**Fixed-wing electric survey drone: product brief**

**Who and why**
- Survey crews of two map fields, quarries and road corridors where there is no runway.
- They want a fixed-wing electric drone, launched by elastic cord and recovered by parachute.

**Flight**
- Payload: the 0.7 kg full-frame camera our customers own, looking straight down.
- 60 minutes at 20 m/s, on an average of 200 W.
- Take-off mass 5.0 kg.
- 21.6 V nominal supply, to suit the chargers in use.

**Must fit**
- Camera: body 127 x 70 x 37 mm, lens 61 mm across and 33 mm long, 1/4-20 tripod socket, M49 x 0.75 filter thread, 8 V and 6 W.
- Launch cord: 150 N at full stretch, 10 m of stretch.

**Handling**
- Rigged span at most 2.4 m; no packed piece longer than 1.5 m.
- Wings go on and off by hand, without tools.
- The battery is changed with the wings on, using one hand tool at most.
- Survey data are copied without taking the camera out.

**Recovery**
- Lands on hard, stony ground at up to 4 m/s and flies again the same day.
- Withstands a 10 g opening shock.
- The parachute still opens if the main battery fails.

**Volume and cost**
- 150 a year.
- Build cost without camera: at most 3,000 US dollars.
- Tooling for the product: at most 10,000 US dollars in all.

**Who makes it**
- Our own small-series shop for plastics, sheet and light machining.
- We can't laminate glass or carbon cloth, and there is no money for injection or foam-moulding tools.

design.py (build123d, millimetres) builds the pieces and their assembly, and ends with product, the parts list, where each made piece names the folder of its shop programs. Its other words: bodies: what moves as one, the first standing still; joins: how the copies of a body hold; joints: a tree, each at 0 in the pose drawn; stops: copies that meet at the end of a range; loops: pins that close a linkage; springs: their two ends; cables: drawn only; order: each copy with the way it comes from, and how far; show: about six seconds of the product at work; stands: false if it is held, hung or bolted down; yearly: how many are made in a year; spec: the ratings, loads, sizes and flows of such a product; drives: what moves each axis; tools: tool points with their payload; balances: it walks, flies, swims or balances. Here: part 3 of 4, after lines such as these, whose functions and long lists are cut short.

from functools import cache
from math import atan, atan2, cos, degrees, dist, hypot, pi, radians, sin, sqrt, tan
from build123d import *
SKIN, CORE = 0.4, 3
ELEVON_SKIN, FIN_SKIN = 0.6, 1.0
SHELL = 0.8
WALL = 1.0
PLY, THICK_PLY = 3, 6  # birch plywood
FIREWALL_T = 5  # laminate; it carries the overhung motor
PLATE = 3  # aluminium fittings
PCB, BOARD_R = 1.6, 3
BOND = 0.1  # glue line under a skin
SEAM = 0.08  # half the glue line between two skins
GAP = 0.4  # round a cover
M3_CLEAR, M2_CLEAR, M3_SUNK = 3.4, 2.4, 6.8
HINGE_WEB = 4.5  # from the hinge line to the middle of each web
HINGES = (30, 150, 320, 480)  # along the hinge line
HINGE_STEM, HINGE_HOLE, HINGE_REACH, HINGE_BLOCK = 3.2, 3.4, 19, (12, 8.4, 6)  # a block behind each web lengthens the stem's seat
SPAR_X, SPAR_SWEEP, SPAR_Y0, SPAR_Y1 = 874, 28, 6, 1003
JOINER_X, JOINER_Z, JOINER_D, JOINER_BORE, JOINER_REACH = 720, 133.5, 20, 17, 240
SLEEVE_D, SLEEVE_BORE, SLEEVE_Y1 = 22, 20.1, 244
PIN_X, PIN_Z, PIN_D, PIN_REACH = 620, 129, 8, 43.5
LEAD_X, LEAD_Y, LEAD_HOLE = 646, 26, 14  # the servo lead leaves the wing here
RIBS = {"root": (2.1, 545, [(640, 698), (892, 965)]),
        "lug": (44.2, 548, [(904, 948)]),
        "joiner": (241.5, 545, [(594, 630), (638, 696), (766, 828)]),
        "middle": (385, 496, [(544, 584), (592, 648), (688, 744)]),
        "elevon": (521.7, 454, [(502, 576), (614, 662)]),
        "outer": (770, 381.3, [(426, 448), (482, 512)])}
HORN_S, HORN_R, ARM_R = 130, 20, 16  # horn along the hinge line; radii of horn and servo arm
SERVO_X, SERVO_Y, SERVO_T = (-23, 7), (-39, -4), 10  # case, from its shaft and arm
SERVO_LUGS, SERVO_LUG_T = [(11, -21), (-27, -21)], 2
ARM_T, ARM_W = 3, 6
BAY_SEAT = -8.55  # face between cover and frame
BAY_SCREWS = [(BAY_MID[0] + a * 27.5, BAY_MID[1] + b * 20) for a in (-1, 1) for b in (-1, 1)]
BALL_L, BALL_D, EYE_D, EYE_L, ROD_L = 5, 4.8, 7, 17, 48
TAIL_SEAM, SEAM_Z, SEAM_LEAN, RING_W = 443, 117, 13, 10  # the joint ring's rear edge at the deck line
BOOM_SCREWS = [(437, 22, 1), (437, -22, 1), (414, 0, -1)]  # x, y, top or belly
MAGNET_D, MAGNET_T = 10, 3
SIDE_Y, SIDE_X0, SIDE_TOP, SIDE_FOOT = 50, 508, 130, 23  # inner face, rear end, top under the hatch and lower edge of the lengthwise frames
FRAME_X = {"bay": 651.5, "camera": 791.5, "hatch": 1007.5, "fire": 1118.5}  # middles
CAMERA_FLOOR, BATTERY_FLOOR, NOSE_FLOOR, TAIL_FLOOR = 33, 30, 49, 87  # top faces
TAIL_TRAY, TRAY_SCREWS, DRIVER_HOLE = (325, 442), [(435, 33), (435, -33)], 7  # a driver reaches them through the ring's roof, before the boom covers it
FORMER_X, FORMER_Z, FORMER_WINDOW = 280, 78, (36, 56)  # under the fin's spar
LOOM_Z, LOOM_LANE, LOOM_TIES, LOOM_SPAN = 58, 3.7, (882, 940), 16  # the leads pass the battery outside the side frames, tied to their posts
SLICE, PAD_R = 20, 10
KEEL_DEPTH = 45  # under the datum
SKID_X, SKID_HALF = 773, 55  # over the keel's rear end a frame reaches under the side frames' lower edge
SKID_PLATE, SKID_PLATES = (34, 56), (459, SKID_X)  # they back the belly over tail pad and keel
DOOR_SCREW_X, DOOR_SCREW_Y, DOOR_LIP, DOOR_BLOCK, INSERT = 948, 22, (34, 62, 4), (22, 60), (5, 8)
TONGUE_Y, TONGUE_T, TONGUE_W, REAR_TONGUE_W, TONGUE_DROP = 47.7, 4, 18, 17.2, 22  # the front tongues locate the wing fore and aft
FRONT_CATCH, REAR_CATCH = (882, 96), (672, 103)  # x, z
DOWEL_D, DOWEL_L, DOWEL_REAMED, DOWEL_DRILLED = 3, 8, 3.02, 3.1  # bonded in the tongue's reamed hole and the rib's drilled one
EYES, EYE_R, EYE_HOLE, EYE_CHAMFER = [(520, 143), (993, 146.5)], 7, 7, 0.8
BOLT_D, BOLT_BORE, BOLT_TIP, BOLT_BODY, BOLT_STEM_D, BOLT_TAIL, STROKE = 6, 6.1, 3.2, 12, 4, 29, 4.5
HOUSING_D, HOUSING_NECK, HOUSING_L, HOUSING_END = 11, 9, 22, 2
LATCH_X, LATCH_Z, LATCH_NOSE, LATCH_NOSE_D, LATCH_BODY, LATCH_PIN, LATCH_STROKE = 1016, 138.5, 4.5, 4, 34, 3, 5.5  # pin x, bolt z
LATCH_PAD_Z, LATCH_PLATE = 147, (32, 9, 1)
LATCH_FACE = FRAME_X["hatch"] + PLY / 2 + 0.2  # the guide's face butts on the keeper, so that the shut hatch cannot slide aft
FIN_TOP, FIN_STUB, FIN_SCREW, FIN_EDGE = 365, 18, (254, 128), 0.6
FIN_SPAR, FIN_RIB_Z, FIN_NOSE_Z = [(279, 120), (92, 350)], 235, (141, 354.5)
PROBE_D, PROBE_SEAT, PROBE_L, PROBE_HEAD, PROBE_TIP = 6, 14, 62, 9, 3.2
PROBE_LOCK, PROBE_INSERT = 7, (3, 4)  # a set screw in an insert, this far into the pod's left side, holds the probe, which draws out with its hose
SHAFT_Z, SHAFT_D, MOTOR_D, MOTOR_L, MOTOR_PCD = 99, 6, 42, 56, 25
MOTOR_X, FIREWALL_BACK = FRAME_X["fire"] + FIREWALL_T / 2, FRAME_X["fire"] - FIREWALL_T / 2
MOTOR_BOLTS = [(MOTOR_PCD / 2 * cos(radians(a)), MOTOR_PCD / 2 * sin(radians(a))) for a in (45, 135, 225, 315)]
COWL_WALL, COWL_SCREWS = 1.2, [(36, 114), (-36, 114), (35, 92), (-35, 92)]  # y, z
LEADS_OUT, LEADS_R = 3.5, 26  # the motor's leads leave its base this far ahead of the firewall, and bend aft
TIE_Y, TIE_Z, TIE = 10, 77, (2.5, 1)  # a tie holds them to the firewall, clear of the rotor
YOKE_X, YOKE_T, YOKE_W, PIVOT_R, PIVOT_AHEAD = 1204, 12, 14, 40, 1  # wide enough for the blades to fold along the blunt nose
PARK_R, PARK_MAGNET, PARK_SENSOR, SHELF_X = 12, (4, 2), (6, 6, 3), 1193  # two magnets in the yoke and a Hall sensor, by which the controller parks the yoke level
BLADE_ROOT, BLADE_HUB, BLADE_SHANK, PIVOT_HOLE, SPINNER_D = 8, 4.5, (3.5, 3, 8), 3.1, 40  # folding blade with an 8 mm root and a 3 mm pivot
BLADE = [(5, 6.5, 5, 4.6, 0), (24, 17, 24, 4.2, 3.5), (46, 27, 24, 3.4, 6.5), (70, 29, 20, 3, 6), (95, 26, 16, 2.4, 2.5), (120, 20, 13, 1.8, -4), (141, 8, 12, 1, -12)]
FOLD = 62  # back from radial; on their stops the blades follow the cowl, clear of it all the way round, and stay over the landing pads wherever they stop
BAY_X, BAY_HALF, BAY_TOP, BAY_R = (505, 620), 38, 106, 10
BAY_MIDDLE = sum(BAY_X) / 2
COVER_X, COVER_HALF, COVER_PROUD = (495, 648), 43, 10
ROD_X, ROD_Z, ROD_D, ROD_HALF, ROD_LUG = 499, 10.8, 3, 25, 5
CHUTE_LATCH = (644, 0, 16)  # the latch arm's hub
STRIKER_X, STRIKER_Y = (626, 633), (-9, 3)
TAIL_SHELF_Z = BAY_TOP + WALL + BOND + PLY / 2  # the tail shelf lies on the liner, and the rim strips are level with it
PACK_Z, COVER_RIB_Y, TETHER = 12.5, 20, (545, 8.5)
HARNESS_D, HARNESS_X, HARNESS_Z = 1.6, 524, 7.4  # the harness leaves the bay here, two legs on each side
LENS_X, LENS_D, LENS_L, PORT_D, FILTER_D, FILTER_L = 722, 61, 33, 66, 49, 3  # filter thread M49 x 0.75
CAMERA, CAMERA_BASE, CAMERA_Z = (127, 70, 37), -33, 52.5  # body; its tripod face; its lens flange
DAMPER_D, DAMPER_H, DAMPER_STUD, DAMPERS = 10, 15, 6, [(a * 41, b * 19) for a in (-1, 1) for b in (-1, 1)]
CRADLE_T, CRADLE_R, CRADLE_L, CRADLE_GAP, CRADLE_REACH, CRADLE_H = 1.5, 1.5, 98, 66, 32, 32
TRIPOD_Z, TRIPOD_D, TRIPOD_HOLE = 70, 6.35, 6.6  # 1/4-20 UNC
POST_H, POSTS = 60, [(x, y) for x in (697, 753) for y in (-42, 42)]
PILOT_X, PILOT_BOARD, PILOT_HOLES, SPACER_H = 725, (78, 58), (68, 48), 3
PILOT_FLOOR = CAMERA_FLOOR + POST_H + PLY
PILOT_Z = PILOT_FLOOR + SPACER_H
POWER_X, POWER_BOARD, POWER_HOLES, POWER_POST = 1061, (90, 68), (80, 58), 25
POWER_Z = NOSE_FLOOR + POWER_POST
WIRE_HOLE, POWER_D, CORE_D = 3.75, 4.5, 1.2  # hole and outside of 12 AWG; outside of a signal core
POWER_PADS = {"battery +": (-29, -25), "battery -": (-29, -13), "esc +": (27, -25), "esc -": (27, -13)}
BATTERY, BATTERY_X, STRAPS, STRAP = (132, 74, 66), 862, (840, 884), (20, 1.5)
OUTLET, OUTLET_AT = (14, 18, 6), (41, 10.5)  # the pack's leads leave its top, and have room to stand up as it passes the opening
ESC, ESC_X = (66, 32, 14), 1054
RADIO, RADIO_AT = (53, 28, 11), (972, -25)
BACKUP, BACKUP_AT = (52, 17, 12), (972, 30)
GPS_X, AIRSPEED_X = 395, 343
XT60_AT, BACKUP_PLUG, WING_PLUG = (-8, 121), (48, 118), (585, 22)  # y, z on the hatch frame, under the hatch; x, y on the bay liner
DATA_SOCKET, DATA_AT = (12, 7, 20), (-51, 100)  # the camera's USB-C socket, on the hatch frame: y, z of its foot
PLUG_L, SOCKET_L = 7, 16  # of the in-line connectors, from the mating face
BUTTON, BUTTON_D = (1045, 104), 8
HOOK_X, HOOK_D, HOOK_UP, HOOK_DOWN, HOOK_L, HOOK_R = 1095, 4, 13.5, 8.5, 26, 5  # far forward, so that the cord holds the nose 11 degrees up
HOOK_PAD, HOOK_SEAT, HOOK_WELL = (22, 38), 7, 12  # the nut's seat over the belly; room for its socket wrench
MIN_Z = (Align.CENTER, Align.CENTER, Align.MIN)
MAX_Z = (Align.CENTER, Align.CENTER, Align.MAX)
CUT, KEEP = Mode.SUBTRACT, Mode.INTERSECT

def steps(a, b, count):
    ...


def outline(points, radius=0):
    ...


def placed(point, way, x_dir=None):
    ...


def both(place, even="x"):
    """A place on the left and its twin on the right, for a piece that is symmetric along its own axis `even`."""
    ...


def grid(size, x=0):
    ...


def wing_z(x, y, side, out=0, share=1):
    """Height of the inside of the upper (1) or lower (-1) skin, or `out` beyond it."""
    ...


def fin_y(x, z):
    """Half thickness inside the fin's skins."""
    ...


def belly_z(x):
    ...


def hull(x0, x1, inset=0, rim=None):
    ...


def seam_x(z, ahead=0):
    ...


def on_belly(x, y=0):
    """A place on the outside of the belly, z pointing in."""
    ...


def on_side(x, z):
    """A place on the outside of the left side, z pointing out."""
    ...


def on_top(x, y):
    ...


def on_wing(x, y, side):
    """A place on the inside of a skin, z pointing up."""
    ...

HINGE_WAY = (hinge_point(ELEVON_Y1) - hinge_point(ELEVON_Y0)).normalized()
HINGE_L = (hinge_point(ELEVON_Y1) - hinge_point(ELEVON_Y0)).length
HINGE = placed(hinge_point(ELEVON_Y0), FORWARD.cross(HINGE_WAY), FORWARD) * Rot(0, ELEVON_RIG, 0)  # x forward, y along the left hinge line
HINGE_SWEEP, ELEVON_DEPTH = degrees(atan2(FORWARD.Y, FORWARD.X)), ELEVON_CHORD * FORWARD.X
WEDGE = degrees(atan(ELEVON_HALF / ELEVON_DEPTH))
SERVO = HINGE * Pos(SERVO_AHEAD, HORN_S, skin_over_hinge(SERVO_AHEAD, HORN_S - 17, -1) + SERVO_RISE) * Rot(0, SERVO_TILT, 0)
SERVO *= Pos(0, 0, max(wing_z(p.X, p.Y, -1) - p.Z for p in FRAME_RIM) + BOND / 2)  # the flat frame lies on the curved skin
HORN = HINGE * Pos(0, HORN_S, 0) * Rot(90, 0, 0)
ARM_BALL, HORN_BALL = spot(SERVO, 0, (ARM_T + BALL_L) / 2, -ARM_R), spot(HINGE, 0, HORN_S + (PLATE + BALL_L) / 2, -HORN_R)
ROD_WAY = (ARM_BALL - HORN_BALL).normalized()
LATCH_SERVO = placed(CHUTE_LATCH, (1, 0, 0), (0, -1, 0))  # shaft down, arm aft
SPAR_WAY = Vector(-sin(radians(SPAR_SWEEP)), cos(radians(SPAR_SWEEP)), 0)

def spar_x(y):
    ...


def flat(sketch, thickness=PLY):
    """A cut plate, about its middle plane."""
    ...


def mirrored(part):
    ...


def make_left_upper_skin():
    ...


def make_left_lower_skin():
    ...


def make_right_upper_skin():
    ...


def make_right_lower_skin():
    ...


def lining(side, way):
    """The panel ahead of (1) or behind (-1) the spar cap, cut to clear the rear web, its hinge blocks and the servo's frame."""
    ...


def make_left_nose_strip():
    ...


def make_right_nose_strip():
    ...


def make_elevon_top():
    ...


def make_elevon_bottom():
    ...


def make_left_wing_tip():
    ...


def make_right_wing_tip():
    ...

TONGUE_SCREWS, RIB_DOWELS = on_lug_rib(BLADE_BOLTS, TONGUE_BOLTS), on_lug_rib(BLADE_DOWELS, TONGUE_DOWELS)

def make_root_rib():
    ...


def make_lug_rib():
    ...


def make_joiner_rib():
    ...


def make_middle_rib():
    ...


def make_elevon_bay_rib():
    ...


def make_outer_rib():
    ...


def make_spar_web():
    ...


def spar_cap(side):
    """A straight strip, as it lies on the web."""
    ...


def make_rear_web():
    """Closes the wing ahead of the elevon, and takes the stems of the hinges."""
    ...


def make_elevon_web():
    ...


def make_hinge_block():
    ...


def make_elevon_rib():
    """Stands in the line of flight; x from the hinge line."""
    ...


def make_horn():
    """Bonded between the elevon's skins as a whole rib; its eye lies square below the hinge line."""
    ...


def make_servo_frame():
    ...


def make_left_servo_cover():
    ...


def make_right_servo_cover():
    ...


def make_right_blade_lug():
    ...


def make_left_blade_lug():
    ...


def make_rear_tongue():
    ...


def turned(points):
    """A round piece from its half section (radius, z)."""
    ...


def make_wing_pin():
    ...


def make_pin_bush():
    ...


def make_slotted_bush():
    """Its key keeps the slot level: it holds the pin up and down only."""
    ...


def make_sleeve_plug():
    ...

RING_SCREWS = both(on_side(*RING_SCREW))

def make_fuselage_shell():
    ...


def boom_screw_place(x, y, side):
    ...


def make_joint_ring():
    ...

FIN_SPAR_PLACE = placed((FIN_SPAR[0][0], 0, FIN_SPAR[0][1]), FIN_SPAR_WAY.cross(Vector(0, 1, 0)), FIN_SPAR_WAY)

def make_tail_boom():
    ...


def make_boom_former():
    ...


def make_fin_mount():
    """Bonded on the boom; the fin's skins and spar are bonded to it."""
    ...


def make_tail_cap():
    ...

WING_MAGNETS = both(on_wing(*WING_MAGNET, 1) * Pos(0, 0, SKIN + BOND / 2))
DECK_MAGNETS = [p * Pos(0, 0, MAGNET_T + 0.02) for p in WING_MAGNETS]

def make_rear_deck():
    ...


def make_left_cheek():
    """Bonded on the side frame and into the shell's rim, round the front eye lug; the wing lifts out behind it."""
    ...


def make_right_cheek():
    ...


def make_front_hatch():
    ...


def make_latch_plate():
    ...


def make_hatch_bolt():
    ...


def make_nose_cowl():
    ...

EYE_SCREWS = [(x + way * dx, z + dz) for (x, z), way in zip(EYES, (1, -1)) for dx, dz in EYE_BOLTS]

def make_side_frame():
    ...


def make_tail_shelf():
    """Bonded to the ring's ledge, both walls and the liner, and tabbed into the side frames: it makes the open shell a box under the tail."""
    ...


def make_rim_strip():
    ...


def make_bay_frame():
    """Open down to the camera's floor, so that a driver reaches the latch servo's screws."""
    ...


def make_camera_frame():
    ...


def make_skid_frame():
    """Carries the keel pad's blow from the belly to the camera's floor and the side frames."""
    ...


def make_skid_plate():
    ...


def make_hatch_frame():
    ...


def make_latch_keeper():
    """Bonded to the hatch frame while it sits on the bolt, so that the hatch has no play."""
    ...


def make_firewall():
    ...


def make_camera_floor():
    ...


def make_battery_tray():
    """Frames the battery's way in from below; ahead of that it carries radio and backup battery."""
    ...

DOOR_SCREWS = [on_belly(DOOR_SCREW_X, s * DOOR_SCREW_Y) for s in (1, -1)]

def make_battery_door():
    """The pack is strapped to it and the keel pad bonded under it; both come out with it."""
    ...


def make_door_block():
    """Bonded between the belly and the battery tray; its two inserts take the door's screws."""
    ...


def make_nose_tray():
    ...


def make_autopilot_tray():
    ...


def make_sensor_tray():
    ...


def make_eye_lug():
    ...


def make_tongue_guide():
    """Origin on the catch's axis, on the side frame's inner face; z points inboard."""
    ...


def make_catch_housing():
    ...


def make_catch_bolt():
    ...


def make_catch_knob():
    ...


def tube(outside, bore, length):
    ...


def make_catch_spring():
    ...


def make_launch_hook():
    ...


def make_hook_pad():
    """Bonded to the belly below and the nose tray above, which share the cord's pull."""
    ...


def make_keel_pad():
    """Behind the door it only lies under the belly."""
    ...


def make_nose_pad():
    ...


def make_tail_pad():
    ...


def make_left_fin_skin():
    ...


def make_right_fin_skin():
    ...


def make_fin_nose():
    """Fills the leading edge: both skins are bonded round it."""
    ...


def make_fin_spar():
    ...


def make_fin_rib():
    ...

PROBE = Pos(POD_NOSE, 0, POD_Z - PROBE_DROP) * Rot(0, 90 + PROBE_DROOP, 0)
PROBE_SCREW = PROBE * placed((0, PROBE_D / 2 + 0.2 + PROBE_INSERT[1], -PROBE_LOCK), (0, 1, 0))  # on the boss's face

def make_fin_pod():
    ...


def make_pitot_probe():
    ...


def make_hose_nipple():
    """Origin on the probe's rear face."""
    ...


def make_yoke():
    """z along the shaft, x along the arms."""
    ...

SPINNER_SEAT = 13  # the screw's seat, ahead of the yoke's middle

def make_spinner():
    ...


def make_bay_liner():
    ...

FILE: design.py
def make_parachute_cover():
    def pad(inset, low):
        with BuildPart() as block:
            for z, shrink in ((-2, 8), (22, -6)):
                with BuildSketch(Plane.XY.offset(z)):
                    rear, fore, half = COVER_X[0] + inset + low, COVER_X[1] - inset - 1.5 * shrink, COVER_HALF - inset - shrink / 2
                    add(outline([(rear, 1 - half), (fore, -half), (fore, half), (rear, half - 1)], 8))
            loft()
        return block.part

    with BuildPart() as cover:
        add(pad(0, 0) & hull(480, 670, -COVER_PROUD))
        add(pad(2, 10) & hull(475, 675, 1.2 - COVER_PROUD), mode=CUT)
        add(hull(470, 680, -GAP), mode=CUT)
        with Locations(*[(HARNESS_X, s * COVER_HALF, belly_z(HARNESS_X) + 3) for s in (1, -1)]):  # notches for the harness
            Box(9, 14, 12, mode=CUT)
        with BuildSketch(Plane.XZ):  # the rear edge is rounded about the rod
            with Locations((ROD_X, ROD_Z)):
                Rectangle(20, 40, align=(Align.MAX, Align.CENTER))
                with Locations((0, 4.2)):
                    Rectangle(10, 20, align=(Align.CENTER, Align.MIN))
                Circle(4.1, mode=CUT)
        extrude(amount=60, both=True, mode=CUT)
        with Locations(*[(ROD_X, s * (ROD_HALF - ROD_LUG / 2), ROD_Z) for s in (1, -1)]):
            Box(12, ROD_LUG + 0.8, 20, mode=CUT)
        with BuildSketch(Plane.XZ), Locations((ROD_X - 5, ROD_Z)):  # open hook
            SlotCenterToCenter(10, ROD_D + 0.4)
        extrude(amount=ROD_HALF, both=True, mode=CUT)
        with BuildSketch(Plane.YZ.offset(STRIKER_X[0])):  # ledge over the latch arm
            ledge, (y0, y1) = CHUTE_LATCH[2] + ARM_T / 2 + 0.02, STRIKER_Y
            Polygon((y0, 0.8), (-ARM_W / 2 - 1, 0.8), (-ARM_W / 2 - 1, ledge), (y1 - 1.5, ledge), (y1, ledge + 0.8), (y1, ledge + 3), (y0, ledge + 3), align=None)
        extrude(amount=STRIKER_X[1] - STRIKER_X[0])
        with Locations(*[(BAY_X[1] - 1.7, s * COVER_RIB_Y, 0.9) for s in (1, -1)]):  # fingers that keep the hook on its rod
            Box(2, 8, 13, align=MIN_Z)
        with BuildSketch(Plane.XZ.offset(COVER_RIB_Y), Plane.XZ.offset(-COVER_RIB_Y)):  # ribs on which the pack lies
            ends = (BAY_X[0] + 5, BAY_X[1] - 2)
            Polygon(*[(x, belly_z(x) - COVER_PROUD + 0.7) for x in steps(*ends, 6)], *[(x, PACK_Z - 0.02) for x in ends[::-1]], align=None)
            with Locations(TETHER):
                Circle(1.4, mode=CUT)
        extrude(amount=0.6, both=True)
        with Locations(*[(HARNESS_X, s * COVER_RIB_Y, HARNESS_Z - HARNESS_D) for s in (1, -1)]):  # the harness crosses the ribs
            Box(9, 3, 10, align=MIN_Z, mode=CUT)
    return cover.part


def make_cover_rod():
    with BuildPart() as rod:
        Cylinder(ROD_D / 2, 2 * ROD_HALF)
    return rod.part


# ================================================================ camera mount and boards
CRADLE_Z = CAMERA_FLOOR + DAMPER_H
CRADLE_ARCH, CRADLE_ARCH_R = 12, 4  # the lens's cut-out runs up the back this far


def make_camera_cradle():
    """Origin on the lens axis, under the legs."""
    back = CAMERA_BASE - CRADLE_T
    with BuildPart() as cradle:
        with BuildSketch(Plane.YZ) as angle:
            Polygon((back, 0), (CRADLE_REACH, 0), (CRADLE_REACH, CRADLE_T), (CAMERA_BASE, CRADLE_T), (CAMERA_BASE, CRADLE_H), (back, CRADLE_H), align=None)
            fillet(angle.vertices().sort_by_distance((CAMERA_BASE, CRADLE_T))[0], CRADLE_R)
            fillet(angle.vertices().sort_by_distance((back, 0))[0], CRADLE_R + CRADLE_T)
        extrude(amount=CRADLE_L / 2, both=True)
        with BuildSketch(Plane.XZ):
            RectangleRounded(CRADLE_GAP, 2 * CRADLE_ARCH, CRADLE_ARCH_R)
            with Locations((0, TRIPOD_Z - CRADLE_Z)):
                Circle(TRIPOD_HOLE / 2)
        extrude(amount=50, both=True, mode=CUT)
        with Locations(*DAMPERS):
            Cylinder(M3_CLEAR / 2, 10, mode=CUT)
    return cradle.part


def make_camera_pad():
    with BuildSketch() as pad:
        RectangleRounded(14, 28, 2)
    return flat(pad.sketch, CAMERA_Z - CRADLE_Z - CRADLE_T)


def bare_board(size, holes, wires=()):
    with BuildPart() as board:
        with BuildSketch():
            RectangleRounded(*size, BOARD_R)
            with Locations(*grid(holes)):
                Circle(1.6, mode=CUT)
            for at in wires:
                with Locations(at):
                    Circle(WIRE_HOLE / 2, mode=CUT)
        extrude(amount=PCB)
    return board.part


def make_autopilot_board():
    return bare_board(PILOT_BOARD, PILOT_HOLES)


def make_power_board():
    return bare_board(POWER_BOARD, POWER_HOLES, POWER_PADS.values())


# ================================================================ bought parts
BELL_Z, COLLAR_Z = 9, YOKE_X - YOKE_T / 2 - MOTOR_X
SHAFT_END, SHAFT_FLAT = COLLAR_Z + YOKE_T - 0.5, 2.5


def make_motor_stator():
    with BuildPart() as stator:
        Cylinder(19, BELL_Z - 1, align=MIN_Z)
        Cylinder(10, MOTOR_L - 9, align=MIN_Z)  # tube of the two ball bearings
        with Locations((0, 0, 14)), PolarLocations(13, 12):
            Box(8.4, 4, 30, align=MIN_Z)
        Cylinder(SHAFT_D / 2 + 0.03, MOTOR_L, align=MIN_Z, mode=CUT)
        with Locations(*MOTOR_BOLTS):
            Cylinder(1.5, 7, align=MIN_Z, mode=CUT)
    return stator.part


def make_motor_rotor():
    r, shaft = MOTOR_D / 2, SHAFT_D / 2
    with BuildPart() as rotor:
        add(turned([(0, -2), (4.5, -2), (4.5, -0.1), (shaft, -0.1), (shaft, MOTOR_L - 8.9), (7, MOTOR_L - 8.9), (7, MOTOR_L - 4), (17.8, MOTOR_L - 7), (17.8, BELL_Z), (r, BELL_Z),
                    (r, MOTOR_L - 4), (r - 4, MOTOR_L), (5, MOTOR_L), (5, COLLAR_Z), (shaft - 0.01, COLLAR_Z), (shaft - 0.01, SHAFT_END), (0, SHAFT_END)]))
        with Locations((0, 0, MOTOR_L)), PolarLocations(12.5, 6):
            Cylinder(4, 15, mode=CUT)
        with Locations((0, SHAFT_FLAT, COLLAR_Z + 0.5)):
            Box(10, 5, 20, align=(Align.CENTER, Align.MIN, Align.MIN), mode=CUT)
        with Locations((0, 0, SHAFT_END)):
            Cylinder(1.5, 10, align=MAX_Z, mode=CUT)
    return rotor.part


def make_blade():
    """Pivot along y, span along z, x forward."""
    with BuildPart() as blade:
        for station, chord, pitch, thick, rake in BLADE:
            with BuildSketch(Plane.XY.offset(station)), Locations((rake, 0)):
                Ellipse(chord / 2, thick / 2, rotation=90 + pitch)
        loft(clean=False)
        with BuildSketch(Plane.XZ):
            Circle(BLADE_HUB)
            wide, narrow, length = BLADE_SHANK
            Polygon((-wide, 0), (wide, 0), (narrow, length), (-narrow, length), align=None)
            Circle(PIVOT_HOLE / 2, mode=CUT)
        extrude(amount=BLADE_ROOT / 2, both=True)
    return blade.part


def make_servo_case():
    with BuildPart() as case:
        with BuildSketch(Plane.XZ.offset(-SERVO_Y[1])), Locations((sum(SERVO_X) / 2, 0)):
            RectangleRounded(SERVO_X[1] - SERVO_X[0], SERVO_T, 1.5)
        extrude(amount=SERVO_Y[1] - SERVO_Y[0])
        with BuildSketch():
            with Locations((sum(SERVO_X) / 2, SERVO_LUGS[0][1])):
                SlotCenterToCenter(SERVO_LUGS[0][0] - SERVO_LUGS[1][0], 6)
            with Locations(*SERVO_LUGS):
                Circle(M2_CLEAR / 2, mode=CUT)
        extrude(amount=SERVO_LUG_T / 2, both=True)
        with Locations(placed((0, SERVO_Y[1], 0), (0, 1, 0))):
            Cylinder(2.55, 6, align=MAX_Z, mode=CUT)
    return case.part


def make_servo_arm():
    with BuildPart() as arm:
        with BuildSketch(Plane.XZ):
            Circle(4)
            with Locations((0, -ARM_R / 2)):
                SlotCenterToCenter(ARM_R, ARM_W, rotation=90)
            with Locations((0, -ARM_R)):
                Circle(1, mode=CUT)  # M2
        extrude(amount=ARM_T / 2, both=True)
        with Locations(placed((0, 0, 0), (0, -1, 0))):
            Cylinder(2.5, 5.9 - SERVO_Y[1], align=MIN_Z)
    return arm.part


def make_link_ball():
    with BuildPart() as ball:
        Sphere(BALL_D / 2)
        Cylinder(1.6, BALL_L)
        Cylinder(1.05, BALL_L, mode=CUT)
    return ball.part


def make_link_eye():
    with BuildPart() as eye:
        Cylinder(EYE_D / 2, 2.6)
        with Locations(placed((3, 0, 0), (1, 0, 0))):
            Cylinder(2, EYE_L - 3, align=MIN_Z)
        with Locations(placed((6, 0, 0), (1, 0, 0))):
            Cylinder(1, EYE_L, align=MIN_Z, mode=CUT)
        Sphere(BALL_D / 2 + 0.03, mode=CUT)
    return eye.part


def hinge_half(way, widths):
    """Half of a pinned hinge point: knuckle along y, stem along x."""
    with BuildPart() as half:
        with BuildSketch(Plane.XZ):
            Circle(2)
            Rectangle(2.9, 3.4, align=(Align.MIN if way > 0 else Align.MAX, Align.CENTER))
        extrude(amount=widths[0] / 2, both=True)
        with Locations(placed((way * 2.5, 0, 0), (way, 0, 0))):
            Cylinder(HINGE_STEM / 2, HINGE_REACH - 2.5, align=MIN_Z)
        if widths[1]:
            Box(4.6, widths[1], 6, mode=CUT)
            Cylinder(0.6, widths[0], rotation=(90, 0, 0))
        else:
            Cylinder(0.64, widths[0], rotation=(90, 0, 0), mode=CUT)
    return half.part


def make_hinge_fork():
    return hinge_half(1, (5, 2.2))


def make_hinge_eye():
    return hinge_half(-1, (2, 0))


def block(size, radius):
    """A case with round edges, standing on z = 0."""
    with BuildPart() as case:
        Box(*size, align=MIN_Z)
        fillet(case.edges(), radius)
    return case.part


def make_camera():
    """Origin on the lens flange; it looks down."""
    with BuildPart() as camera:
        with Locations((0, CAMERA_BASE + CAMERA[1] / 2, 0)):
            add(block(CAMERA, 4))
        Cylinder(LENS_D / 2, LENS_L - 12, align=MAX_Z)
        Cylinder(LENS_D / 2 - 2, LENS_L, align=MAX_Z)
        with Locations((0, 0, -LENS_L)):
            Cylinder(FILTER_D / 2, FILTER_L, align=MIN_Z, mode=CUT)
            Cone(22, 12, 7, align=MIN_Z, mode=CUT)
        with Locations(placed((0, CAMERA_BASE, TRIPOD_Z - CAMERA_Z), (0, 1, 0))):
            Cylinder(TRIPOD_D / 2, 7, align=MIN_Z, mode=CUT)
    return camera.part


def make_lens_filter():
    """Origin on the lens's front; the glass lies in a threaded ring."""
    r = FILTER_D / 2
    return turned([(0, 0), (r - 1.5, 0), (r - 1.5, -FILTER_L), (r + 1, -FILTER_L), (r + 1, 0), (r, 0), (r, 2), (0, 2)])


def make_damper():
    r, top = DAMPER_D / 2, DAMPER_H - DAMPER_STUD
    return turned([(0, -DAMPER_STUD), (1.5, -DAMPER_STUD), (1.5, 0), (r, 0), (r, DAMPER_H), (1.5, DAMPER_H), (1.5, top), (0, top)])


def make_insert(d, outside, length):
    return turned([(d / 2, 0), (d / 2, -length), (outside / 2, -length), (outside / 2, 0)])


def make_data_socket():
    with BuildPart() as socket:
        add(block(DATA_SOCKET, 1))
        with BuildSketch(Plane.XY.offset(DATA_SOCKET[2])):
            SlotOverall(8.4, 2.6)  # USB-C
        extrude(amount=-6.2, mode=CUT)
    return socket.part


def make_cable_tie(span, leads, frame=PLY):
    """Origin on a frame's far face; it passes through two holes `span` apart, and round leads that stand so high."""
    reach = frame + leads
    with BuildPart() as tie:
        with BuildSketch(), Locations((reach / 2, 0)):
            RectangleRounded(reach + 2 * TIE[1], span + TIE[1], TIE[1])
            Rectangle(reach, span - TIE[1], mode=CUT)
        extrude(amount=TIE[0] / 2, both=True)
    return tie.part


def make_camera_screw():
    return turned([(0, -6.5), (TRIPOD_D / 2, -6.5), (TRIPOD_D / 2, 0), (6, 0), (6, 2), (10, 2), (10, 6), (0, 6)])


def make_battery():
    """Eighteen 21700 cells lying across, in shrink sleeve."""
    with BuildPart() as pack:
        with BuildSketch(Plane.XZ), Locations((0, BATTERY[2] / 2)):
            with GridLocations(BATTERY[0] / 6, BATTERY[2] / 3, 6, 3):
                Circle(BATTERY[2] / 6 - 0.1)
            RectangleRounded(BATTERY[0] - 5, BATTERY[2] - 5, 10)
        extrude(amount=BATTERY[1] / 2 - 3, both=True)
        with BuildSketch(Plane.XZ.offset(BATTERY[1] / 2 - 1.5), Plane.XZ.offset(1.5 - BATTERY[1] / 2)), Locations((0, BATTERY[2] / 2)):
            RectangleRounded(BATTERY[0], BATTERY[2], BATTERY[2] / 6)
        extrude(amount=1.5, both=True)
        with Locations((*OUTLET_AT, BATTERY[2])):
            Box(*OUTLET[:2], 2 * OUTLET[2])
    return pack.part


def make_battery_strap():
    with BuildPart() as strap:
        with BuildSketch(Plane.YZ), Locations((0, (BATTERY[2] - PLY) / 2)):
            RectangleRounded(BATTERY[1] + 2 * STRAP[1], BATTERY[2] + PLY + 2 * STRAP[1], STRAP[1])
            Rectangle(BATTERY[1], BATTERY[2] + PLY, mode=CUT)
        extrude(amount=STRAP[0] / 2, both=True)
    return strap.part


def make_motor_controller():
    with BuildPart() as esc:
        add(block((*ESC[:2], 9), 1.5))
        with Locations((4, 0, 8)), GridLocations(1, 3.6, 1, 8):
            Box(44, 1.4, ESC[2] - 8, align=MIN_Z)
    return esc.part


def make_gps():
    with BuildPart() as gps:
        Cylinder(22, 5, align=MIN_Z)
        with BuildSketch(Plane.XY.offset(5)):
            RectangleRounded(25, 25, 3)
        extrude(amount=4)
    return gps.part


def make_airspeed_sensor():
    with BuildPart() as sensor:
        add(block((20, 20, 10), 1))
        with Locations(*[placed((-9, y, 6), (-1, 0, 0)) for y in (0, 5)]):  # pitot and static ports
            Cylinder(1.2, 6, align=MIN_Z)
    return sensor.part


def make_radio():
    with BuildPart() as radio:
        add(block(RADIO, 1.5))
        with Locations((RADIO[0] / 2 - 8, -8, RADIO[2] - 1)):
            Cylinder(4, 12, align=MIN_Z)
            Cone(3, 2, 78, align=MIN_Z)
    return radio.part


def make_xt60(way):
    """Half of a keyed battery plug, from the mating face."""
    with BuildPart() as plug:
        with BuildSketch(Plane.YZ):
            Polygon((-8, 0), (5.5, 0), (8, 2.5), (8, 5.5), (5.5, 8), (-8, 8), align=None)
        extrude(amount=16 if way > 0 else -8)
        with Locations(*[placed((0, y, 4), (1, 0, 0)) for y in (-3.6, 3.6)]):
            Cylinder(2.2, 7, align=MIN_Z, mode=CUT if way > 0 else Mode.ADD)
    return plug.part


def make_inline(way):
    """Half of a three-pin connector, from the mating face."""
    with BuildPart() as half:
        if way > 0:
            Box(SOCKET_L, 10.4, 4, align=(Align.MIN, Align.CENTER, Align.MIN))
        with Locations((0, 0, 2)):
            Box(2 * PLUG_L, 8, 2.6, mode=CUT if way > 0 else Mode.ADD)
    return half.part


def make_grommet():
    r, groove = LEAD_HOLE / 2, SKIN / 2 + 0.1
    return turned([(4.5, -1.6), (r + 0.6, -1.6), (r + 1.2, -groove), (r, -groove), (r, groove), (r + 1.2, groove), (r + 0.6, 1.6), (4.5, 1.6)])


def make_safety_button():
    return turned([(0, -12), (BUTTON_D / 2, -12), (BUTTON_D / 2, 0), (6, 0), (5.5, 1.5), (3.2, 1.5), (3, 2.5), (0, 2.5)])


def make_parachute():
    return block((BAY_X[1] - BAY_X[0] - 7, 2 * BAY_HALF - 4.4, BAY_TOP - 15), 12)


def make_post(length):
    with BuildPart() as post:
        with BuildSketch():
            RegularPolygon(2.75, 6, major_radius=False)
            Circle(1.5, mode=CUT)
        extrude(amount=length)
    return post.part


def make_pin(d, length):
    with BuildPart() as pin:
        Cylinder(d / 2, length, align=MIN_Z)
    return pin.part


def make_screw(d, length, head, high, kind):
    """A cap, button, pan or tapping screw, or with no head a set screw."""
    r, point = d / 2, 0.8 * d if kind == "tapping" else 0.12 * d
    crown = {"cap": [(head / 2, high * 0.9), (head * 0.45, high)], "set": []}.get(kind, [(head / 2, high * 0.3), (head * 0.42, high * 0.7), (head * 0.27, high)])
    with BuildPart() as screw:
        add(turned([(0, -length), (r * (0.2 if kind == "tapping" else 0.76), -length), (r, point - length), (r, 0), *[(head / 2, 0)] * bool(high), *crown, (0, high)]))
        with BuildSketch(Plane.XY.offset(high)):
            if kind in ("pan", "tapping"):
                Rectangle(head * 0.5, 0.6)
                Rectangle(0.6, head * 0.5)
            else:
                RegularPolygon(d * (0.25 if kind == "set" else 0.33), 6, major_radius=False)
        extrude(amount=-0.6 * (high or d), mode=CUT)
    return screw.part


def make_countersunk(d, length):
    r, head = d / 2, 1.12 * d
    with BuildPart() as screw:
        add(turned([(0, -length), (0.8 * r, -length), (r, 0.1 * d - length), (r, r - head), (head, 0), (0, 0)]))
        with BuildSketch():
            RegularPolygon(d * 0.33, 6, major_radius=False)
        extrude(amount=-0.4 * d, mode=CUT)
    return screw.part


def make_nut(d, flats, high, flange=0):
    with BuildPart() as nut:
        with BuildSketch():
            RegularPolygon(flats / 2, 6, major_radius=False)
        extrude(amount=high)
        if flange:
            Cylinder(flange / 2, 0.7, align=MIN_Z)
        Cylinder(d / 2, high, align=MIN_Z, mode=CUT)
    return nut.part


# ================================================================ places
def lengthwise(y, x=0, z=0):
    """For a plate drawn in x and z."""
    return placed((x, y, z), (0, -1, 0), (1, 0, 0))


def across(name):
    return placed((FRAME_X[name], 0, 0), (1, 0, 0), (0, 1, 0))


def pair(point, way):
    return both(placed(point, way))


def twins(places, even="x"):
    """All the left-hand places, then all the right-hand ones."""
    return [both(p, even)[k] for k in (0, 1) for p in places]


UP, DOWN, FORE, AFT, LEFT, RIGHT = (0, 0, 1), (0, 0, -1), (1, 0, 0), (-1, 0, 0), (0, 1, 0), (0, -1, 0)
DATUM = Pos(0, 0, KEEL_DEPTH)
RIB_FACE = RIBS["lug"][0] - PLY / 2
CATCHES = twins([placed((x, SIDE_Y, z), LEFT) for x, z in (FRONT_CATCH, REAR_CATCH)])
GUIDES = twins([lengthwise(SIDE_Y - BOND / 2, x, z) for x, z in (FRONT_CATCH, REAR_CATCH)])
EYE_LUGS = twins([placed((x, SIDE_Y + PLY + PLATE / 2, z), way, foot) for (x, z), way, foot in zip(EYES, (RIGHT, LEFT), (FORE, AFT))], "z")
SPARS = both(placed((spar_x(SPAR_Y0), SPAR_Y0, 0), SPAR_WAY.cross(Vector(UP)), SPAR_WAY), "z")
BUSHES = [placed((PIN_X, s * 0.4, PIN_Z), way, FORE) for s, way in ((1, LEFT), (-1, RIGHT))]
HINGE_POINTS = twins([HINGE * Pos(0, s, 0) for s in HINGES], "y")
HINGE_BLOCKS = twins([HINGE * Pos(way * (HINGE_WEB + (PLY + HINGE_BLOCK[2] + BOND) / 2), s, 0) * Plane.YZ.location for way in (1, -1) for s in HINGES])
ELEVON_SKINS = {side: both(HINGE * Pos(-ELEVON_DEPTH, 0, side * SEAM) * Rot(0, -side * WEDGE, 0) * Pos(0, 0, side * ELEVON_SKIN / 2), "z") for side in (1, -1)}
ELEVON_RIBS = twins([HINGE * Pos(0, s, 0) * Rot(0, 0, -HINGE_SWEEP) * Rot(90, 0, 0) for s in (1.8, 300, HINGE_L - 1.8)], "z")
LINK_ENDS = twins([placed(ARM_BALL, HINGE_WAY, -ROD_WAY), placed(HORN_BALL, HINGE_WAY, ROD_WAY)], "y")
SERVOS = [SERVO, both(SERVO, "z")[1], LATCH_SERVO]
ARMS = [*both(SERVO), LATCH_SERVO]
YOKE = placed((YOKE_X, 0, SHAFT_Z), FORE, LEFT)
MOTOR = placed((MOTOR_X, 0, SHAFT_Z), FORE, LEFT)
BLADES = [Pos(YOKE_X + PIVOT_AHEAD, 0, SHAFT_Z) * Rot(turn, 0, 0) * Pos(0, 0, PIVOT_R) * Rot(0, -FOLD, 0) for turn in (-90, 90)]
PIVOTS = [Pos(YOKE_X + PIVOT_AHEAD, 0, SHAFT_Z) * Rot(turn, 0, 0) * Pos(0, PIVOT_R, 0) for turn in (0, 180)]  # the bolts enter from opposite sides, so that the propeller balances
HATCH_BOLT = placed((LATCH_FACE, 0, LATCH_Z), FORE, UP)
HOOK = on_belly(HOOK_X)
BUTTON_AT = on_side(*BUTTON) * Pos(0, 0, 0.02)
PLUG_FACE = FRAME_X["hatch"] + PLY / 2 + 0.05
XT60 = placed((PLUG_FACE, *XT60_AT), FORE, RIGHT)
INLINES = [*both(Pos(*WING_PLUG, BAY_TOP + WALL + 0.05), "y"), placed((PLUG_FACE, *BACKUP_PLUG), FORE, DOWN)]  # left wing, right wing, backup battery
DATA_PLACE = placed((PLUG_FACE + DATA_SOCKET[1] / 2, *DATA_AT), UP, LEFT)
PARK_PLACE = placed((SHELF_X + BOND / 2, PARK_R, SHAFT_Z), FORE, LEFT)
FIN_SCREW_Y = max(fin_y(FIN_SCREW[0] + a, FIN_SCREW[1] + b) for a in (-2, 2) for b in (-2, 2)) + FIN_SKIN
PILOT_SCREWS, POWER_SCREWS = grid(PILOT_HOLES, PILOT_X), grid(POWER_HOLES, POWER_X)
CAMERA_DAMPERS = [(LENS_X + x, y) for x, y in DAMPERS]

if __name__ == "__main__":
    rib = {name: both(lengthwise(y), "z") for name, (y, _, _) in RIBS.items()}
    m3x6, m3x12, m3_nut, m3_locknut = make_screw(3, 6, 5.7, 1.65, "button"), make_screw(3, 12, 5.7, 1.65, "button"), make_nut(3, 5.5, 2.4), make_nut(3, 5.5, 4)
    tap_22, tap_29 = make_screw(2.2, 6.5, 4.2, 1.8, "tapping"), make_screw(2.9, 9.5, 5.5, 2.4, "tapping")
    magnet, post_screw = make_pin(MAGNET_D, MAGNET_T), make_screw(3, 8, 5.7, 1.65, "button")
    assembly = Compound(children=[
        DATUM * make_fuselage_shell(),  # Fuselage shell-1
        DATUM * make_joint_ring(),  # Joint ring-1
        *[DATUM * p * Pos(0, 0, 0.05) * tap_22 for p in RING_SCREWS],  # Ring screw
        *[DATUM * p * make_side_frame() for p in both(lengthwise(SIDE_Y + PLY / 2), "z")],  # Side frame
        DATUM * across("bay") * make_bay_frame(),  # Bay frame-1
        DATUM * across("camera") * make_camera_frame(),  # Camera frame-1
        DATUM * across("hatch") * make_hatch_frame(),  # Hatch frame-1
        DATUM * across("hatch") * make_latch_keeper(),  # Latch keeper-1
        DATUM * across("fire") * make_firewall(),  # Firewall-1
        DATUM * Pos(0, 0, CAMERA_FLOOR - PLY / 2) * make_camera_floor(),  # Camera floor-1
        DATUM * Pos(0, 0, BATTERY_FLOOR - PLY / 2) * make_battery_tray(),  # Battery tray-1
        DATUM * Pos(0, 0, TAIL_SHELF_Z) * make_tail_shelf(),  # Tail shelf-1
        *[DATUM * p * make_rim_strip() for p in both(Pos(0, 0, TAIL_SHELF_Z), "z")],  # Rim strip
        DATUM * placed((SKID_X, 0, 0), FORE, LEFT) * make_skid_frame(),  # Skid frame-1
        *[DATUM * on_belly(x) * Pos(0, 0, SHELL + (BOND + PLY) / 2) * make_skid_plate() for x in SKID_PLATES],  # Skid plate
        DATUM * make_door_block(),  # Door block-1
        *[DATUM * p * placed((0, 0, SHELL + BOND), DOWN) * make_insert(4, *INSERT) for p in DOOR_SCREWS],  # Door insert
        DATUM * make_battery_door(),  # Battery door-1
        *[DATUM * p * placed((0, 0, -BOND - DOOR_LIP[2]), DOWN) * make_screw(4, 12, 7.6, 2.2, "button") for p in DOOR_SCREWS],  # Door screw
        DATUM * Pos(0, 0, NOSE_FLOOR - PLY / 2) * make_nose_tray(),  # Nose tray-1
        *[DATUM * p * make_eye_lug() for p in EYE_LUGS],  # Eye lug
        *[DATUM * p * m3x6 for p in twins([placed((x, SIDE_Y, z), RIGHT) for x, z in EYE_SCREWS])],  # Lug screw
        *[DATUM * p * make_tongue_guide() for p in GUIDES],  # Tongue guide
        *[DATUM * p * make_catch_housing() for p in CATCHES],  # Catch housing
        *[DATUM * p * make_catch_bolt() for p in CATCHES],  # Catch bolt
        *[DATUM * p * Pos(0, 0, BOLT_BODY - BOLT_TIP) * make_catch_spring() for p in CATCHES + [HATCH_BOLT * Pos(0, 0, LATCH_BODY - BOLT_BODY + BOLT_TIP)]],  # Catch spring
        *[DATUM * p * Pos(0, 0, HOUSING_L) * make_catch_knob() for p in CATCHES],  # Catch knob
        DATUM * HOOK * make_launch_hook(),  # Launch hook-1
        DATUM * make_hook_pad(),  # Hook pad-1
        DATUM * HOOK * Pos(0, 0, -3.25) * make_nut(4, 7, 3.2),  # Hook nut-1
        DATUM * HOOK * Pos(0, 0, HOOK_SEAT) * make_nut(4, 7, 5),  # Hook locknut-1
        *[DATUM * lengthwise(k * SLICE) * make_keel_pad() for k in (1, 0, -1)],  # Keel pad
        *[DATUM * lengthwise(s * SLICE / 2) * make_nose_pad() for s in (1, -1)],  # Nose pad
        DATUM * lengthwise(0) * make_tail_pad(),  # Tail pad-1
        DATUM * make_rear_deck(),  # Rear deck-1
        *[DATUM * p * magnet for p in DECK_MAGNETS + WING_MAGNETS],  # Magnet
        DATUM * make_left_cheek(),  # Left cheek-1
        DATUM * make_right_cheek(),  # Right cheek-1
        DATUM * make_front_hatch(),  # Front hatch-1
        DATUM * Pos(LATCH_X + LATCH_STROKE / 2, 0, LATCH_PAD_Z + LATCH_PLATE[2] / 2) * make_latch_plate(),  # Latch plate-1
        DATUM * HATCH_BOLT * make_hatch_bolt(),  # Hatch bolt-1
        DATUM * Pos(LATCH_X, 0, LATCH_Z - 2.5) * make_pin(LATCH_PIN, 20),  # Latch pin-1

        DATUM * make_nose_cowl(),  # Nose cowl-1
        *[DATUM * placed((FIREWALL_BACK, y, z), AFT) * make_screw(2.9, 13, 5.5, 2.4, "tapping") for y, z in COWL_SCREWS],  # Cowl screw
        DATUM * make_tail_boom(),  # Tail boom-1
        *[DATUM * boom_screw_place(*s) * Pos(0, 0, 0.1) * tap_29 for s in BOOM_SCREWS],  # Boom screw
        DATUM * placed((FORMER_X, 0, 0), FORE, LEFT) * make_boom_former(),  # Boom former-1
        DATUM * make_tail_cap(),  # Tail cap-1
        DATUM * make_fin_mount(),  # Fin mount-1
        DATUM * make_left_fin_skin(),  # Left fin skin-1
        DATUM * make_right_fin_skin(),  # Right fin skin-1
        DATUM * FIN_SPAR_PLACE * make_fin_spar(),  # Fin spar-1
        DATUM * Pos(0, 0, FIN_RIB_Z) * make_fin_rib(),  # Fin rib-1
        DATUM * make_fin_nose(),  # Fin nose-1
        *[DATUM * p * tap_22 for p in pair((FIN_SCREW[0], FIN_SCREW_Y, FIN_SCREW[1]), LEFT)],  # Fin screw
        DATUM * make_fin_pod(),  # Fin pod-1
        DATUM * PROBE * make_pitot_probe(),  # Pitot probe-1
        DATUM * PROBE * Pos(0, 0, -PROBE_SEAT) * make_hose_nipple(),  # Hose nipple-1
        DATUM * PROBE_SCREW * make_insert(2, *PROBE_INSERT),  # Probe insert-1
        DATUM * PROBE_SCREW * Pos(0, 0, -0.2) * make_screw(2, 4, 2, 0, "set"),  # Probe screw-1
        DATUM * make_left_upper_skin(),  # Left upper skin-1
        DATUM * make_left_lower_skin(),  # Left lower skin-1
        DATUM * make_right_upper_skin(),  # Right upper skin-1
        DATUM * make_right_lower_skin(),  # Right lower skin-1
        DATUM * make_left_wing_tip(),  # Left wing tip-1
        DATUM * make_right_wing_tip(),  # Right wing tip-1
        DATUM * lining(1, 1),  # Left upper nose lining-1
        DATUM * lining(1, -1),  # Left upper rear lining-1
        DATUM * lining(-1, 1),  # Left lower nose lining-1
        DATUM * lining(-1, -1),  # Left lower rear lining-1
        DATUM * mirrored(lining(1, 1)),  # Right upper nose lining-1
        DATUM * mirrored(lining(1, -1)),  # Right upper rear lining-1
        DATUM * mirrored(lining(-1, 1)),  # Right lower nose lining-1
        DATUM * mirrored(lining(-1, -1)),  # Right lower rear lining-1
        DATUM * make_left_nose_strip(),  # Left nose strip-1
        DATUM * make_right_nose_strip(),  # Right nose strip-1
        *[DATUM * p * make_spar_web() for p in SPARS],  # Spar web
        *[DATUM * p * spar_cap(1) for p in SPARS],  # Spar cap
        *[DATUM * p * spar_cap(-1) for p in SPARS],  # Lower spar cap
        *[DATUM * p * make_root_rib() for p in rib["root"]],  # Root rib
        *[DATUM * p * make_lug_rib() for p in rib["lug"]],  # Lug rib
        *[DATUM * p * make_joiner_rib() for p in rib["joiner"]],  # Joiner rib
        *[DATUM * p * make_middle_rib() for p in rib["middle"]],  # Middle rib
        *[DATUM * p * make_elevon_bay_rib() for p in rib["elevon"]],  # Elevon bay rib
        *[DATUM * p * make_outer_rib() for p in rib["outer"]],  # Outer rib
        *[DATUM * p * make_rear_web() for p in both(HINGE * Pos(HINGE_WEB, 0, 0) * Plane.YZ.location, "z")],  # Rear web
        *[DATUM * p * tube(SLEEVE_D, SLEEVE_BORE, SLEEVE_Y1 - 0.6) for p in pair((JOINER_X, 0.6, JOINER_Z), LEFT)],  # Joiner sleeve
        *[DATUM * p * make_sleeve_plug() for p in pair((JOINER_X, JOINER_REACH + 0.3 + PLY / 2, JOINER_Z), LEFT)],  # Sleeve plug
        DATUM * placed((JOINER_X, -JOINER_REACH, JOINER_Z), LEFT) * tube(JOINER_D, JOINER_BORE, 2 * JOINER_REACH),  # Wing joiner-1
        DATUM * BUSHES[0] * make_pin_bush(),  # Pin bush-1
        DATUM * BUSHES[1] * make_slotted_bush(),  # Slotted bush-1
        DATUM * placed((PIN_X, 0, PIN_Z), LEFT) * make_wing_pin(),  # Wing pin-1
        DATUM * placed((FRONT_CATCH[0], TONGUE_Y, FRONT_CATCH[1]), LEFT, AFT) * make_left_blade_lug(),  # Left blade lug-1
        DATUM * lengthwise(-TONGUE_Y, *FRONT_CATCH) * make_right_blade_lug(),  # Right blade lug-1
        *[DATUM * p * make_rear_tongue() for p in both(placed((REAR_CATCH[0], TONGUE_Y, REAR_CATCH[1]), LEFT, AFT))],  # Rear tongue
        *[DATUM * p * make_pin(DOWEL_D, DOWEL_L) for p in twins([placed((x, TONGUE_Y + TONGUE_T / 2, z), RIGHT) for x, z in RIB_DOWELS])],  # Tongue dowel
        *[DATUM * p * m3x12 for p in twins([placed((x, TONGUE_Y + TONGUE_T / 2, z), LEFT) for x, z in TONGUE_SCREWS])],  # Tongue screw
        *[DATUM * p * make_nut(3, 5.5, 4, 8) for p in twins([placed((x, RIB_FACE, z), RIGHT) for x, z in TONGUE_SCREWS])],  # Tongue nut
        *[DATUM * p * make_elevon_top() for p in ELEVON_SKINS[1]],  # Elevon top
        *[DATUM * p * make_elevon_bottom() for p in ELEVON_SKINS[-1]],  # Elevon bottom
        *[DATUM * p * make_elevon_web() for p in both(HINGE * Pos(-HINGE_WEB, 0, 0) * Plane.YZ.location, "z")],  # Elevon web
        *[DATUM * p * make_elevon_rib() for p in ELEVON_RIBS],  # Elevon rib
        *[DATUM * p * make_horn() for p in both(HORN, "z")],  # Horn
        *[DATUM * p * make_hinge_block() for p in HINGE_BLOCKS],  # Hinge block
        *[DATUM * p * make_hinge_fork() for p in HINGE_POINTS],  # Hinge fork
        *[DATUM * p * make_hinge_eye() for p in HINGE_POINTS],  # Hinge eye
        *[DATUM * p * make_servo_frame() for p in both(SERVO * Pos(0, 0, BAY_SEAT + PLY / 2), "z")],  # Servo frame
        DATUM * SERVO * make_left_servo_cover(),  # Left servo cover-1
        DATUM * both(SERVO, "y")[1] * make_right_servo_cover(),  # Right servo cover-1
        *[DATUM * p * make_screw(2, 6, 4, 1.6, "pan") for p in twins([SERVO * Pos(x, y, BAY_SEAT - WALL) * Rot(180, 0, 0) for x, y in BAY_SCREWS])],  # Cover screw
        *[DATUM * p * make_nut(2, 4, 1.6) for p in twins([SERVO * Pos(x, y, BAY_SEAT + PLY) for x, y in BAY_SCREWS])],  # Cover nut
        *[DATUM * p * make_servo_case() for p in SERVOS],  # Servo case
        *[DATUM * p * make_servo_arm() for p in ARMS],  # Servo arm
        *[DATUM * p * tap_22 for p in twins([SERVO * Pos(x, y, SERVO_LUG_T / 2) for x, y in SERVO_LUGS]) + [LATCH_SERVO * Pos(x, y, SERVO_LUG_T / 2) for x, y in SERVO_LUGS]],  # Servo screw
        *[DATUM * p * make_link_ball() for p in LINK_ENDS],  # Link ball
        *[DATUM * p * make_link_eye() for p in LINK_ENDS],  # Link eye
        *[DATUM * p * Pos(0, 0, BALL_L / 2) * make_screw(2, 8, 3.8, 2, "cap") for p in LINK_ENDS],  # Link screw
        *[DATUM * p * make_pin(2, ROD_L) for p in pair((ARM_BALL + HORN_BALL) / 2 + ROD_WAY * ROD_L / 2, -ROD_WAY)],  # Push rod
        *[DATUM * p * placed((EYE_L, 0, 0), FORE) * make_nut(2, 4, 1.6) for p in LINK_ENDS],  # Link nut
        DATUM * MOTOR * make_motor_stator(),  # Motor stator-1
        DATUM * MOTOR * make_motor_rotor(),  # Motor rotor-1
        *[DATUM * MOTOR * Pos(x, y, -FIREWALL_T) * Rot(180, 0, 0) * make_screw(3, 10, 5.5, 3, "cap") for x, y in MOTOR_BOLTS],  # Motor screw
        DATUM * Pos(FIREWALL_BACK, 0, TIE_Z) * make_cable_tie(2 * TIE_Y, LEADS_OUT + POWER_D / 2, FIREWALL_T),  # Cable tie-1
        *[DATUM * p * make_cable_tie(LOOM_SPAN, LOOM_LANE) for p in twins([placed((x, SIDE_Y, LOOM_Z), FORE, LEFT) for x in LOOM_TIES], "z")],  # Loom tie
        DATUM * PARK_PLACE * block(PARK_SENSOR, 0.5),  # Parking sensor-1
        DATUM * YOKE * make_yoke(),  # Yoke-1
        *[DATUM * YOKE * Pos(s * PARK_R, 0, -YOKE_T / 2) * make_pin(*PARK_MAGNET) for s in (1, -1)],  # Parking magnet
        DATUM * YOKE * placed((0, SHAFT_FLAT + 4, 0), LEFT) * make_screw(4, 4, 4, 0, "set"),  # Yoke screw-1
        DATUM * YOKE * make_spinner(),  # Spinner-1
        DATUM * YOKE * Pos(0, 0, SPINNER_SEAT) * make_screw(3, 16, 5.5, 3, "cap"),  # Spinner screw-1
        *[DATUM * p * make_blade() for p in BLADES],  # Blade
        *[DATUM * p * Pos(0, 0, YOKE_W / 2) * make_screw(3, 20, 5.5, 3, "cap") for p in PIVOTS],  # Blade screw
        *[DATUM * p * placed((0, 0, -YOKE_W / 2), DOWN) * m3_locknut for p in PIVOTS],  # Blade nut
        DATUM * make_bay_liner(),  # Bay liner-1
        DATUM * placed((ROD_X, 0, ROD_Z), LEFT) * make_cover_rod(),  # Cover rod-1
        DATUM * make_parachute_cover(),  # Parachute cover-1
        DATUM * Pos(BAY_MIDDLE - 0.5, 0, PACK_Z) * make_parachute(),  # Parachute-1
        *[DATUM * Pos(x, y, CAMERA_FLOOR) * make_damper() for x, y in CAMERA_DAMPERS],  # Damper
        *[DATUM * placed((x, y, CAMERA_FLOOR - PLY), DOWN) * m3_nut for x, y in CAMERA_DAMPERS],  # Damper nut
        DATUM * Pos(LENS_X, 0, CRADLE_Z) * make_camera_cradle(),  # Camera cradle-1
        *[DATUM * Pos(x, y, CRADLE_Z + CRADLE_T) * make_screw(3, 5, 5.7, 1.65, "button") for x, y in CAMERA_DAMPERS],  # Cradle screw
        *[DATUM * Pos(LENS_X + s * DAMPERS[-1][0], 0, (CAMERA_Z + CRADLE_Z + CRADLE_T) / 2) * make_camera_pad() for s in (1, -1)],  # Camera pad
        DATUM * Pos(LENS_X, 0, CAMERA_Z) * make_camera(),  # Camera-1
        DATUM * Pos(LENS_X, 0, CAMERA_Z - LENS_L) * make_lens_filter(),  # Lens filter-1
        DATUM * DATA_PLACE * make_data_socket(),  # Data socket-1
        DATUM * placed((LENS_X, CAMERA_BASE - CRADLE_T, TRIPOD_Z), RIGHT) * make_camera_screw(),  # Camera screw-1
        *[DATUM * Pos(x, y, CAMERA_FLOOR) * make_post(POST_H) for x, y in POSTS],  # Tray post
        *[DATUM * placed((x, y, z), way) * post_screw for z, way in ((CAMERA_FLOOR - PLY, DOWN), (PILOT_FLOOR, UP)) for x, y in POSTS],  # Tray screw
        DATUM * Pos(0, 0, PILOT_FLOOR - PLY / 2) * make_autopilot_tray(),  # Autopilot tray-1
        *[DATUM * Pos(x, y, PILOT_FLOOR) * tube(6.5, 3.2, SPACER_H) for x, y in PILOT_SCREWS],  # Board damper
        DATUM * Pos(PILOT_X, 0, PILOT_Z) * make_autopilot_board(),  # Autopilot board-1
        *[DATUM * placed((x, y, PILOT_FLOOR - PLY), DOWN) * Pos(0, 0, -0.04) * make_countersunk(3, 12) for x, y in PILOT_SCREWS],  # Autopilot screw
        *[DATUM * Pos(x, y, PILOT_Z + PCB) * m3_locknut for x, y in PILOT_SCREWS],  # Autopilot nut
        *[DATUM * Pos(x, y, NOSE_FLOOR) * make_post(POWER_POST) for x, y in POWER_SCREWS],  # Power post
        *[DATUM * placed((x, y, z), way) * post_screw for z, way in ((NOSE_FLOOR - PLY, DOWN), (POWER_Z + PCB, UP)) for x, y in POWER_SCREWS],  # Power screw
        DATUM * Pos(POWER_X, 0, POWER_Z) * make_power_board(),  # Power board-1
        DATUM * Pos(ESC_X, 0, NOSE_FLOOR) * make_motor_controller(),  # Motor controller-1
        DATUM * Pos(BATTERY_X, 0, BATTERY_FLOOR) * make_battery(),  # Battery-1
        *[DATUM * Pos(x, 0, BATTERY_FLOOR) * make_battery_strap() for x in STRAPS],  # Battery strap
        DATUM * XT60 * make_xt60(1),  # Battery socket-1
        DATUM * XT60 * make_xt60(-1),  # Battery plug-1
        *[DATUM * p * make_inline(1) for p in INLINES],  # Lead socket
        *[DATUM * p * make_inline(-1) for p in INLINES],  # Lead plug
        *[DATUM * p * make_grommet() for p in both(on_wing(LEAD_X, LEAD_Y, -1) * Pos(0, 0, -SKIN / 2))],  # Grommet
        DATUM * Pos(*RADIO_AT, BATTERY_FLOOR) * make_radio(),  # Radio-1
        DATUM * Pos(*BACKUP_AT, BATTERY_FLOOR) * block(BACKUP, 2),  # Backup battery-1
        DATUM * BUTTON_AT * make_safety_button(),  # Safety button-1
        DATUM * BUTTON_AT * Pos(0, 0, -SHELL - 4.05) * make_nut(BUTTON_D, 13, 4),  # Button nut-1
        DATUM * Pos(0, 0, TAIL_FLOOR - PLY / 2) * make_sensor_tray(),  # Sensor tray-1
        *[DATUM * Pos(x, y, TAIL_FLOOR) * tap_29 for x, y in TRAY_SCREWS],  # Sensor tray screw
        DATUM * Pos(GPS_X, 0, TAIL_FLOOR) * make_gps(),  # Satellite receiver-1
        DATUM * Pos(AIRSPEED_X, 0, TAIL_FLOOR) * make_airspeed_sensor(),  # Airspeed sensor-1
    ])


# ================================================================ product
def n(name, *numbers):
    return [f"{name}-{k}" for k in numbers]


def upto(name, last, first=1):
    return n(name, *range(first, last + 1))


def xyz(v):
    return [round(c, 4) for c in Vector(v)]


def raised(point):
    """A point of the airframe, from the floor."""
    return xyz(Vector(point) + DATUM.position)


def hand(v, k):
    """A point or direction of the left wing (k = 1) or its twin (k = 2)."""
    x, y, z = Vector(v)
    return xyz((x, y if k == 1 else -y, z))


def made(material, finish, *names):
    return {name: {"folder": name.lower().replace(" ", "_"), "material": material, "finish": finish} for name in names}


def standard(size, *names):
    return {name: {"bought": size} for name in names}


def unit(what, finish, grams, material="ABS", **more):
    return {"bought": what, "finish": finish, "grams": grams, "material": material, **more}


def tapped(d, pitch, a, b, male=False):
    return {"male": male, "d": d, "pitch": pitch, "from": list(a), "to": list(b)}


def glued(one, *others):
    return [[one, other, "glue"] for other in others]


def put(copies, way=UP, travel=30, **more):
    return {"put": [copies] if isinstance(copies, str) else copies, "from": xyz(way), "travel": travel, **more}


def first(copy):
    return {"put": [copy]}


def cable(d, finish, *points, on=()):
    """Through points on the airframe, or on the bodies named; its direction at each is toward the next from the last."""
    p = [Vector(q) for q in points]
    ways = [b - a for a, b in zip(p[:1] + p, p[1:] + p[-1:])]
    return {"d": d, "finish": finish, "through": [[body, raised(q), xyz(w.normalized())] for body, q, w in zip(on or ["airframe"] * len(p), p, ways)]}


def lead(colours, *points):
    """Thin cores side by side, in the order of the pins of the plug at the first point."""
    p = [Vector(q) for q in points]
    sides = [Vector(UP).cross(p[1] - p[0]).normalized()]
    for a, b in zip(p, p[2:] + p[-1:]):
        way = (b - a).normalized()
        sides.append((sides[-1] - way * sides[-1].dot(way)).normalized())
    return [cable(CORE_D, f"{colour} plastic", *[q + side * CORE_D * (k - (len(colours) - 1) / 2) for q, side in zip(p, sides)]) for k, colour in enumerate(colours)]


def on_back(x, y):
    """Where a cord lies on deck, wing or hatch."""
    return x, y, max(wing_z(x, y, 1, SKIN), on_top(x, y)) + HARNESS_D / 2 + 0.4


# over the deck's shoulder, down the joint ring, and forward under the belly
HARNESS_WAY = [(470, 42, 140), (458, 44, 140), (453, 50, 134), (451, 56, 129), *[(seam_x(z, RING_W - 2.5), 60, z) for z in (121, 108, 85, 60, 44)], (434, 52, 30), (441, 45, 19), (455, 45, 14), (480, 49, 12), (503, 52, 12), (517, 52, 11),
               (HARNESS_X - 1, 45, 8), (HARNESS_X, 36, 0)]
RISER = (HARNESS_X, 0, PACK_Z + 1)  # just inside the pack
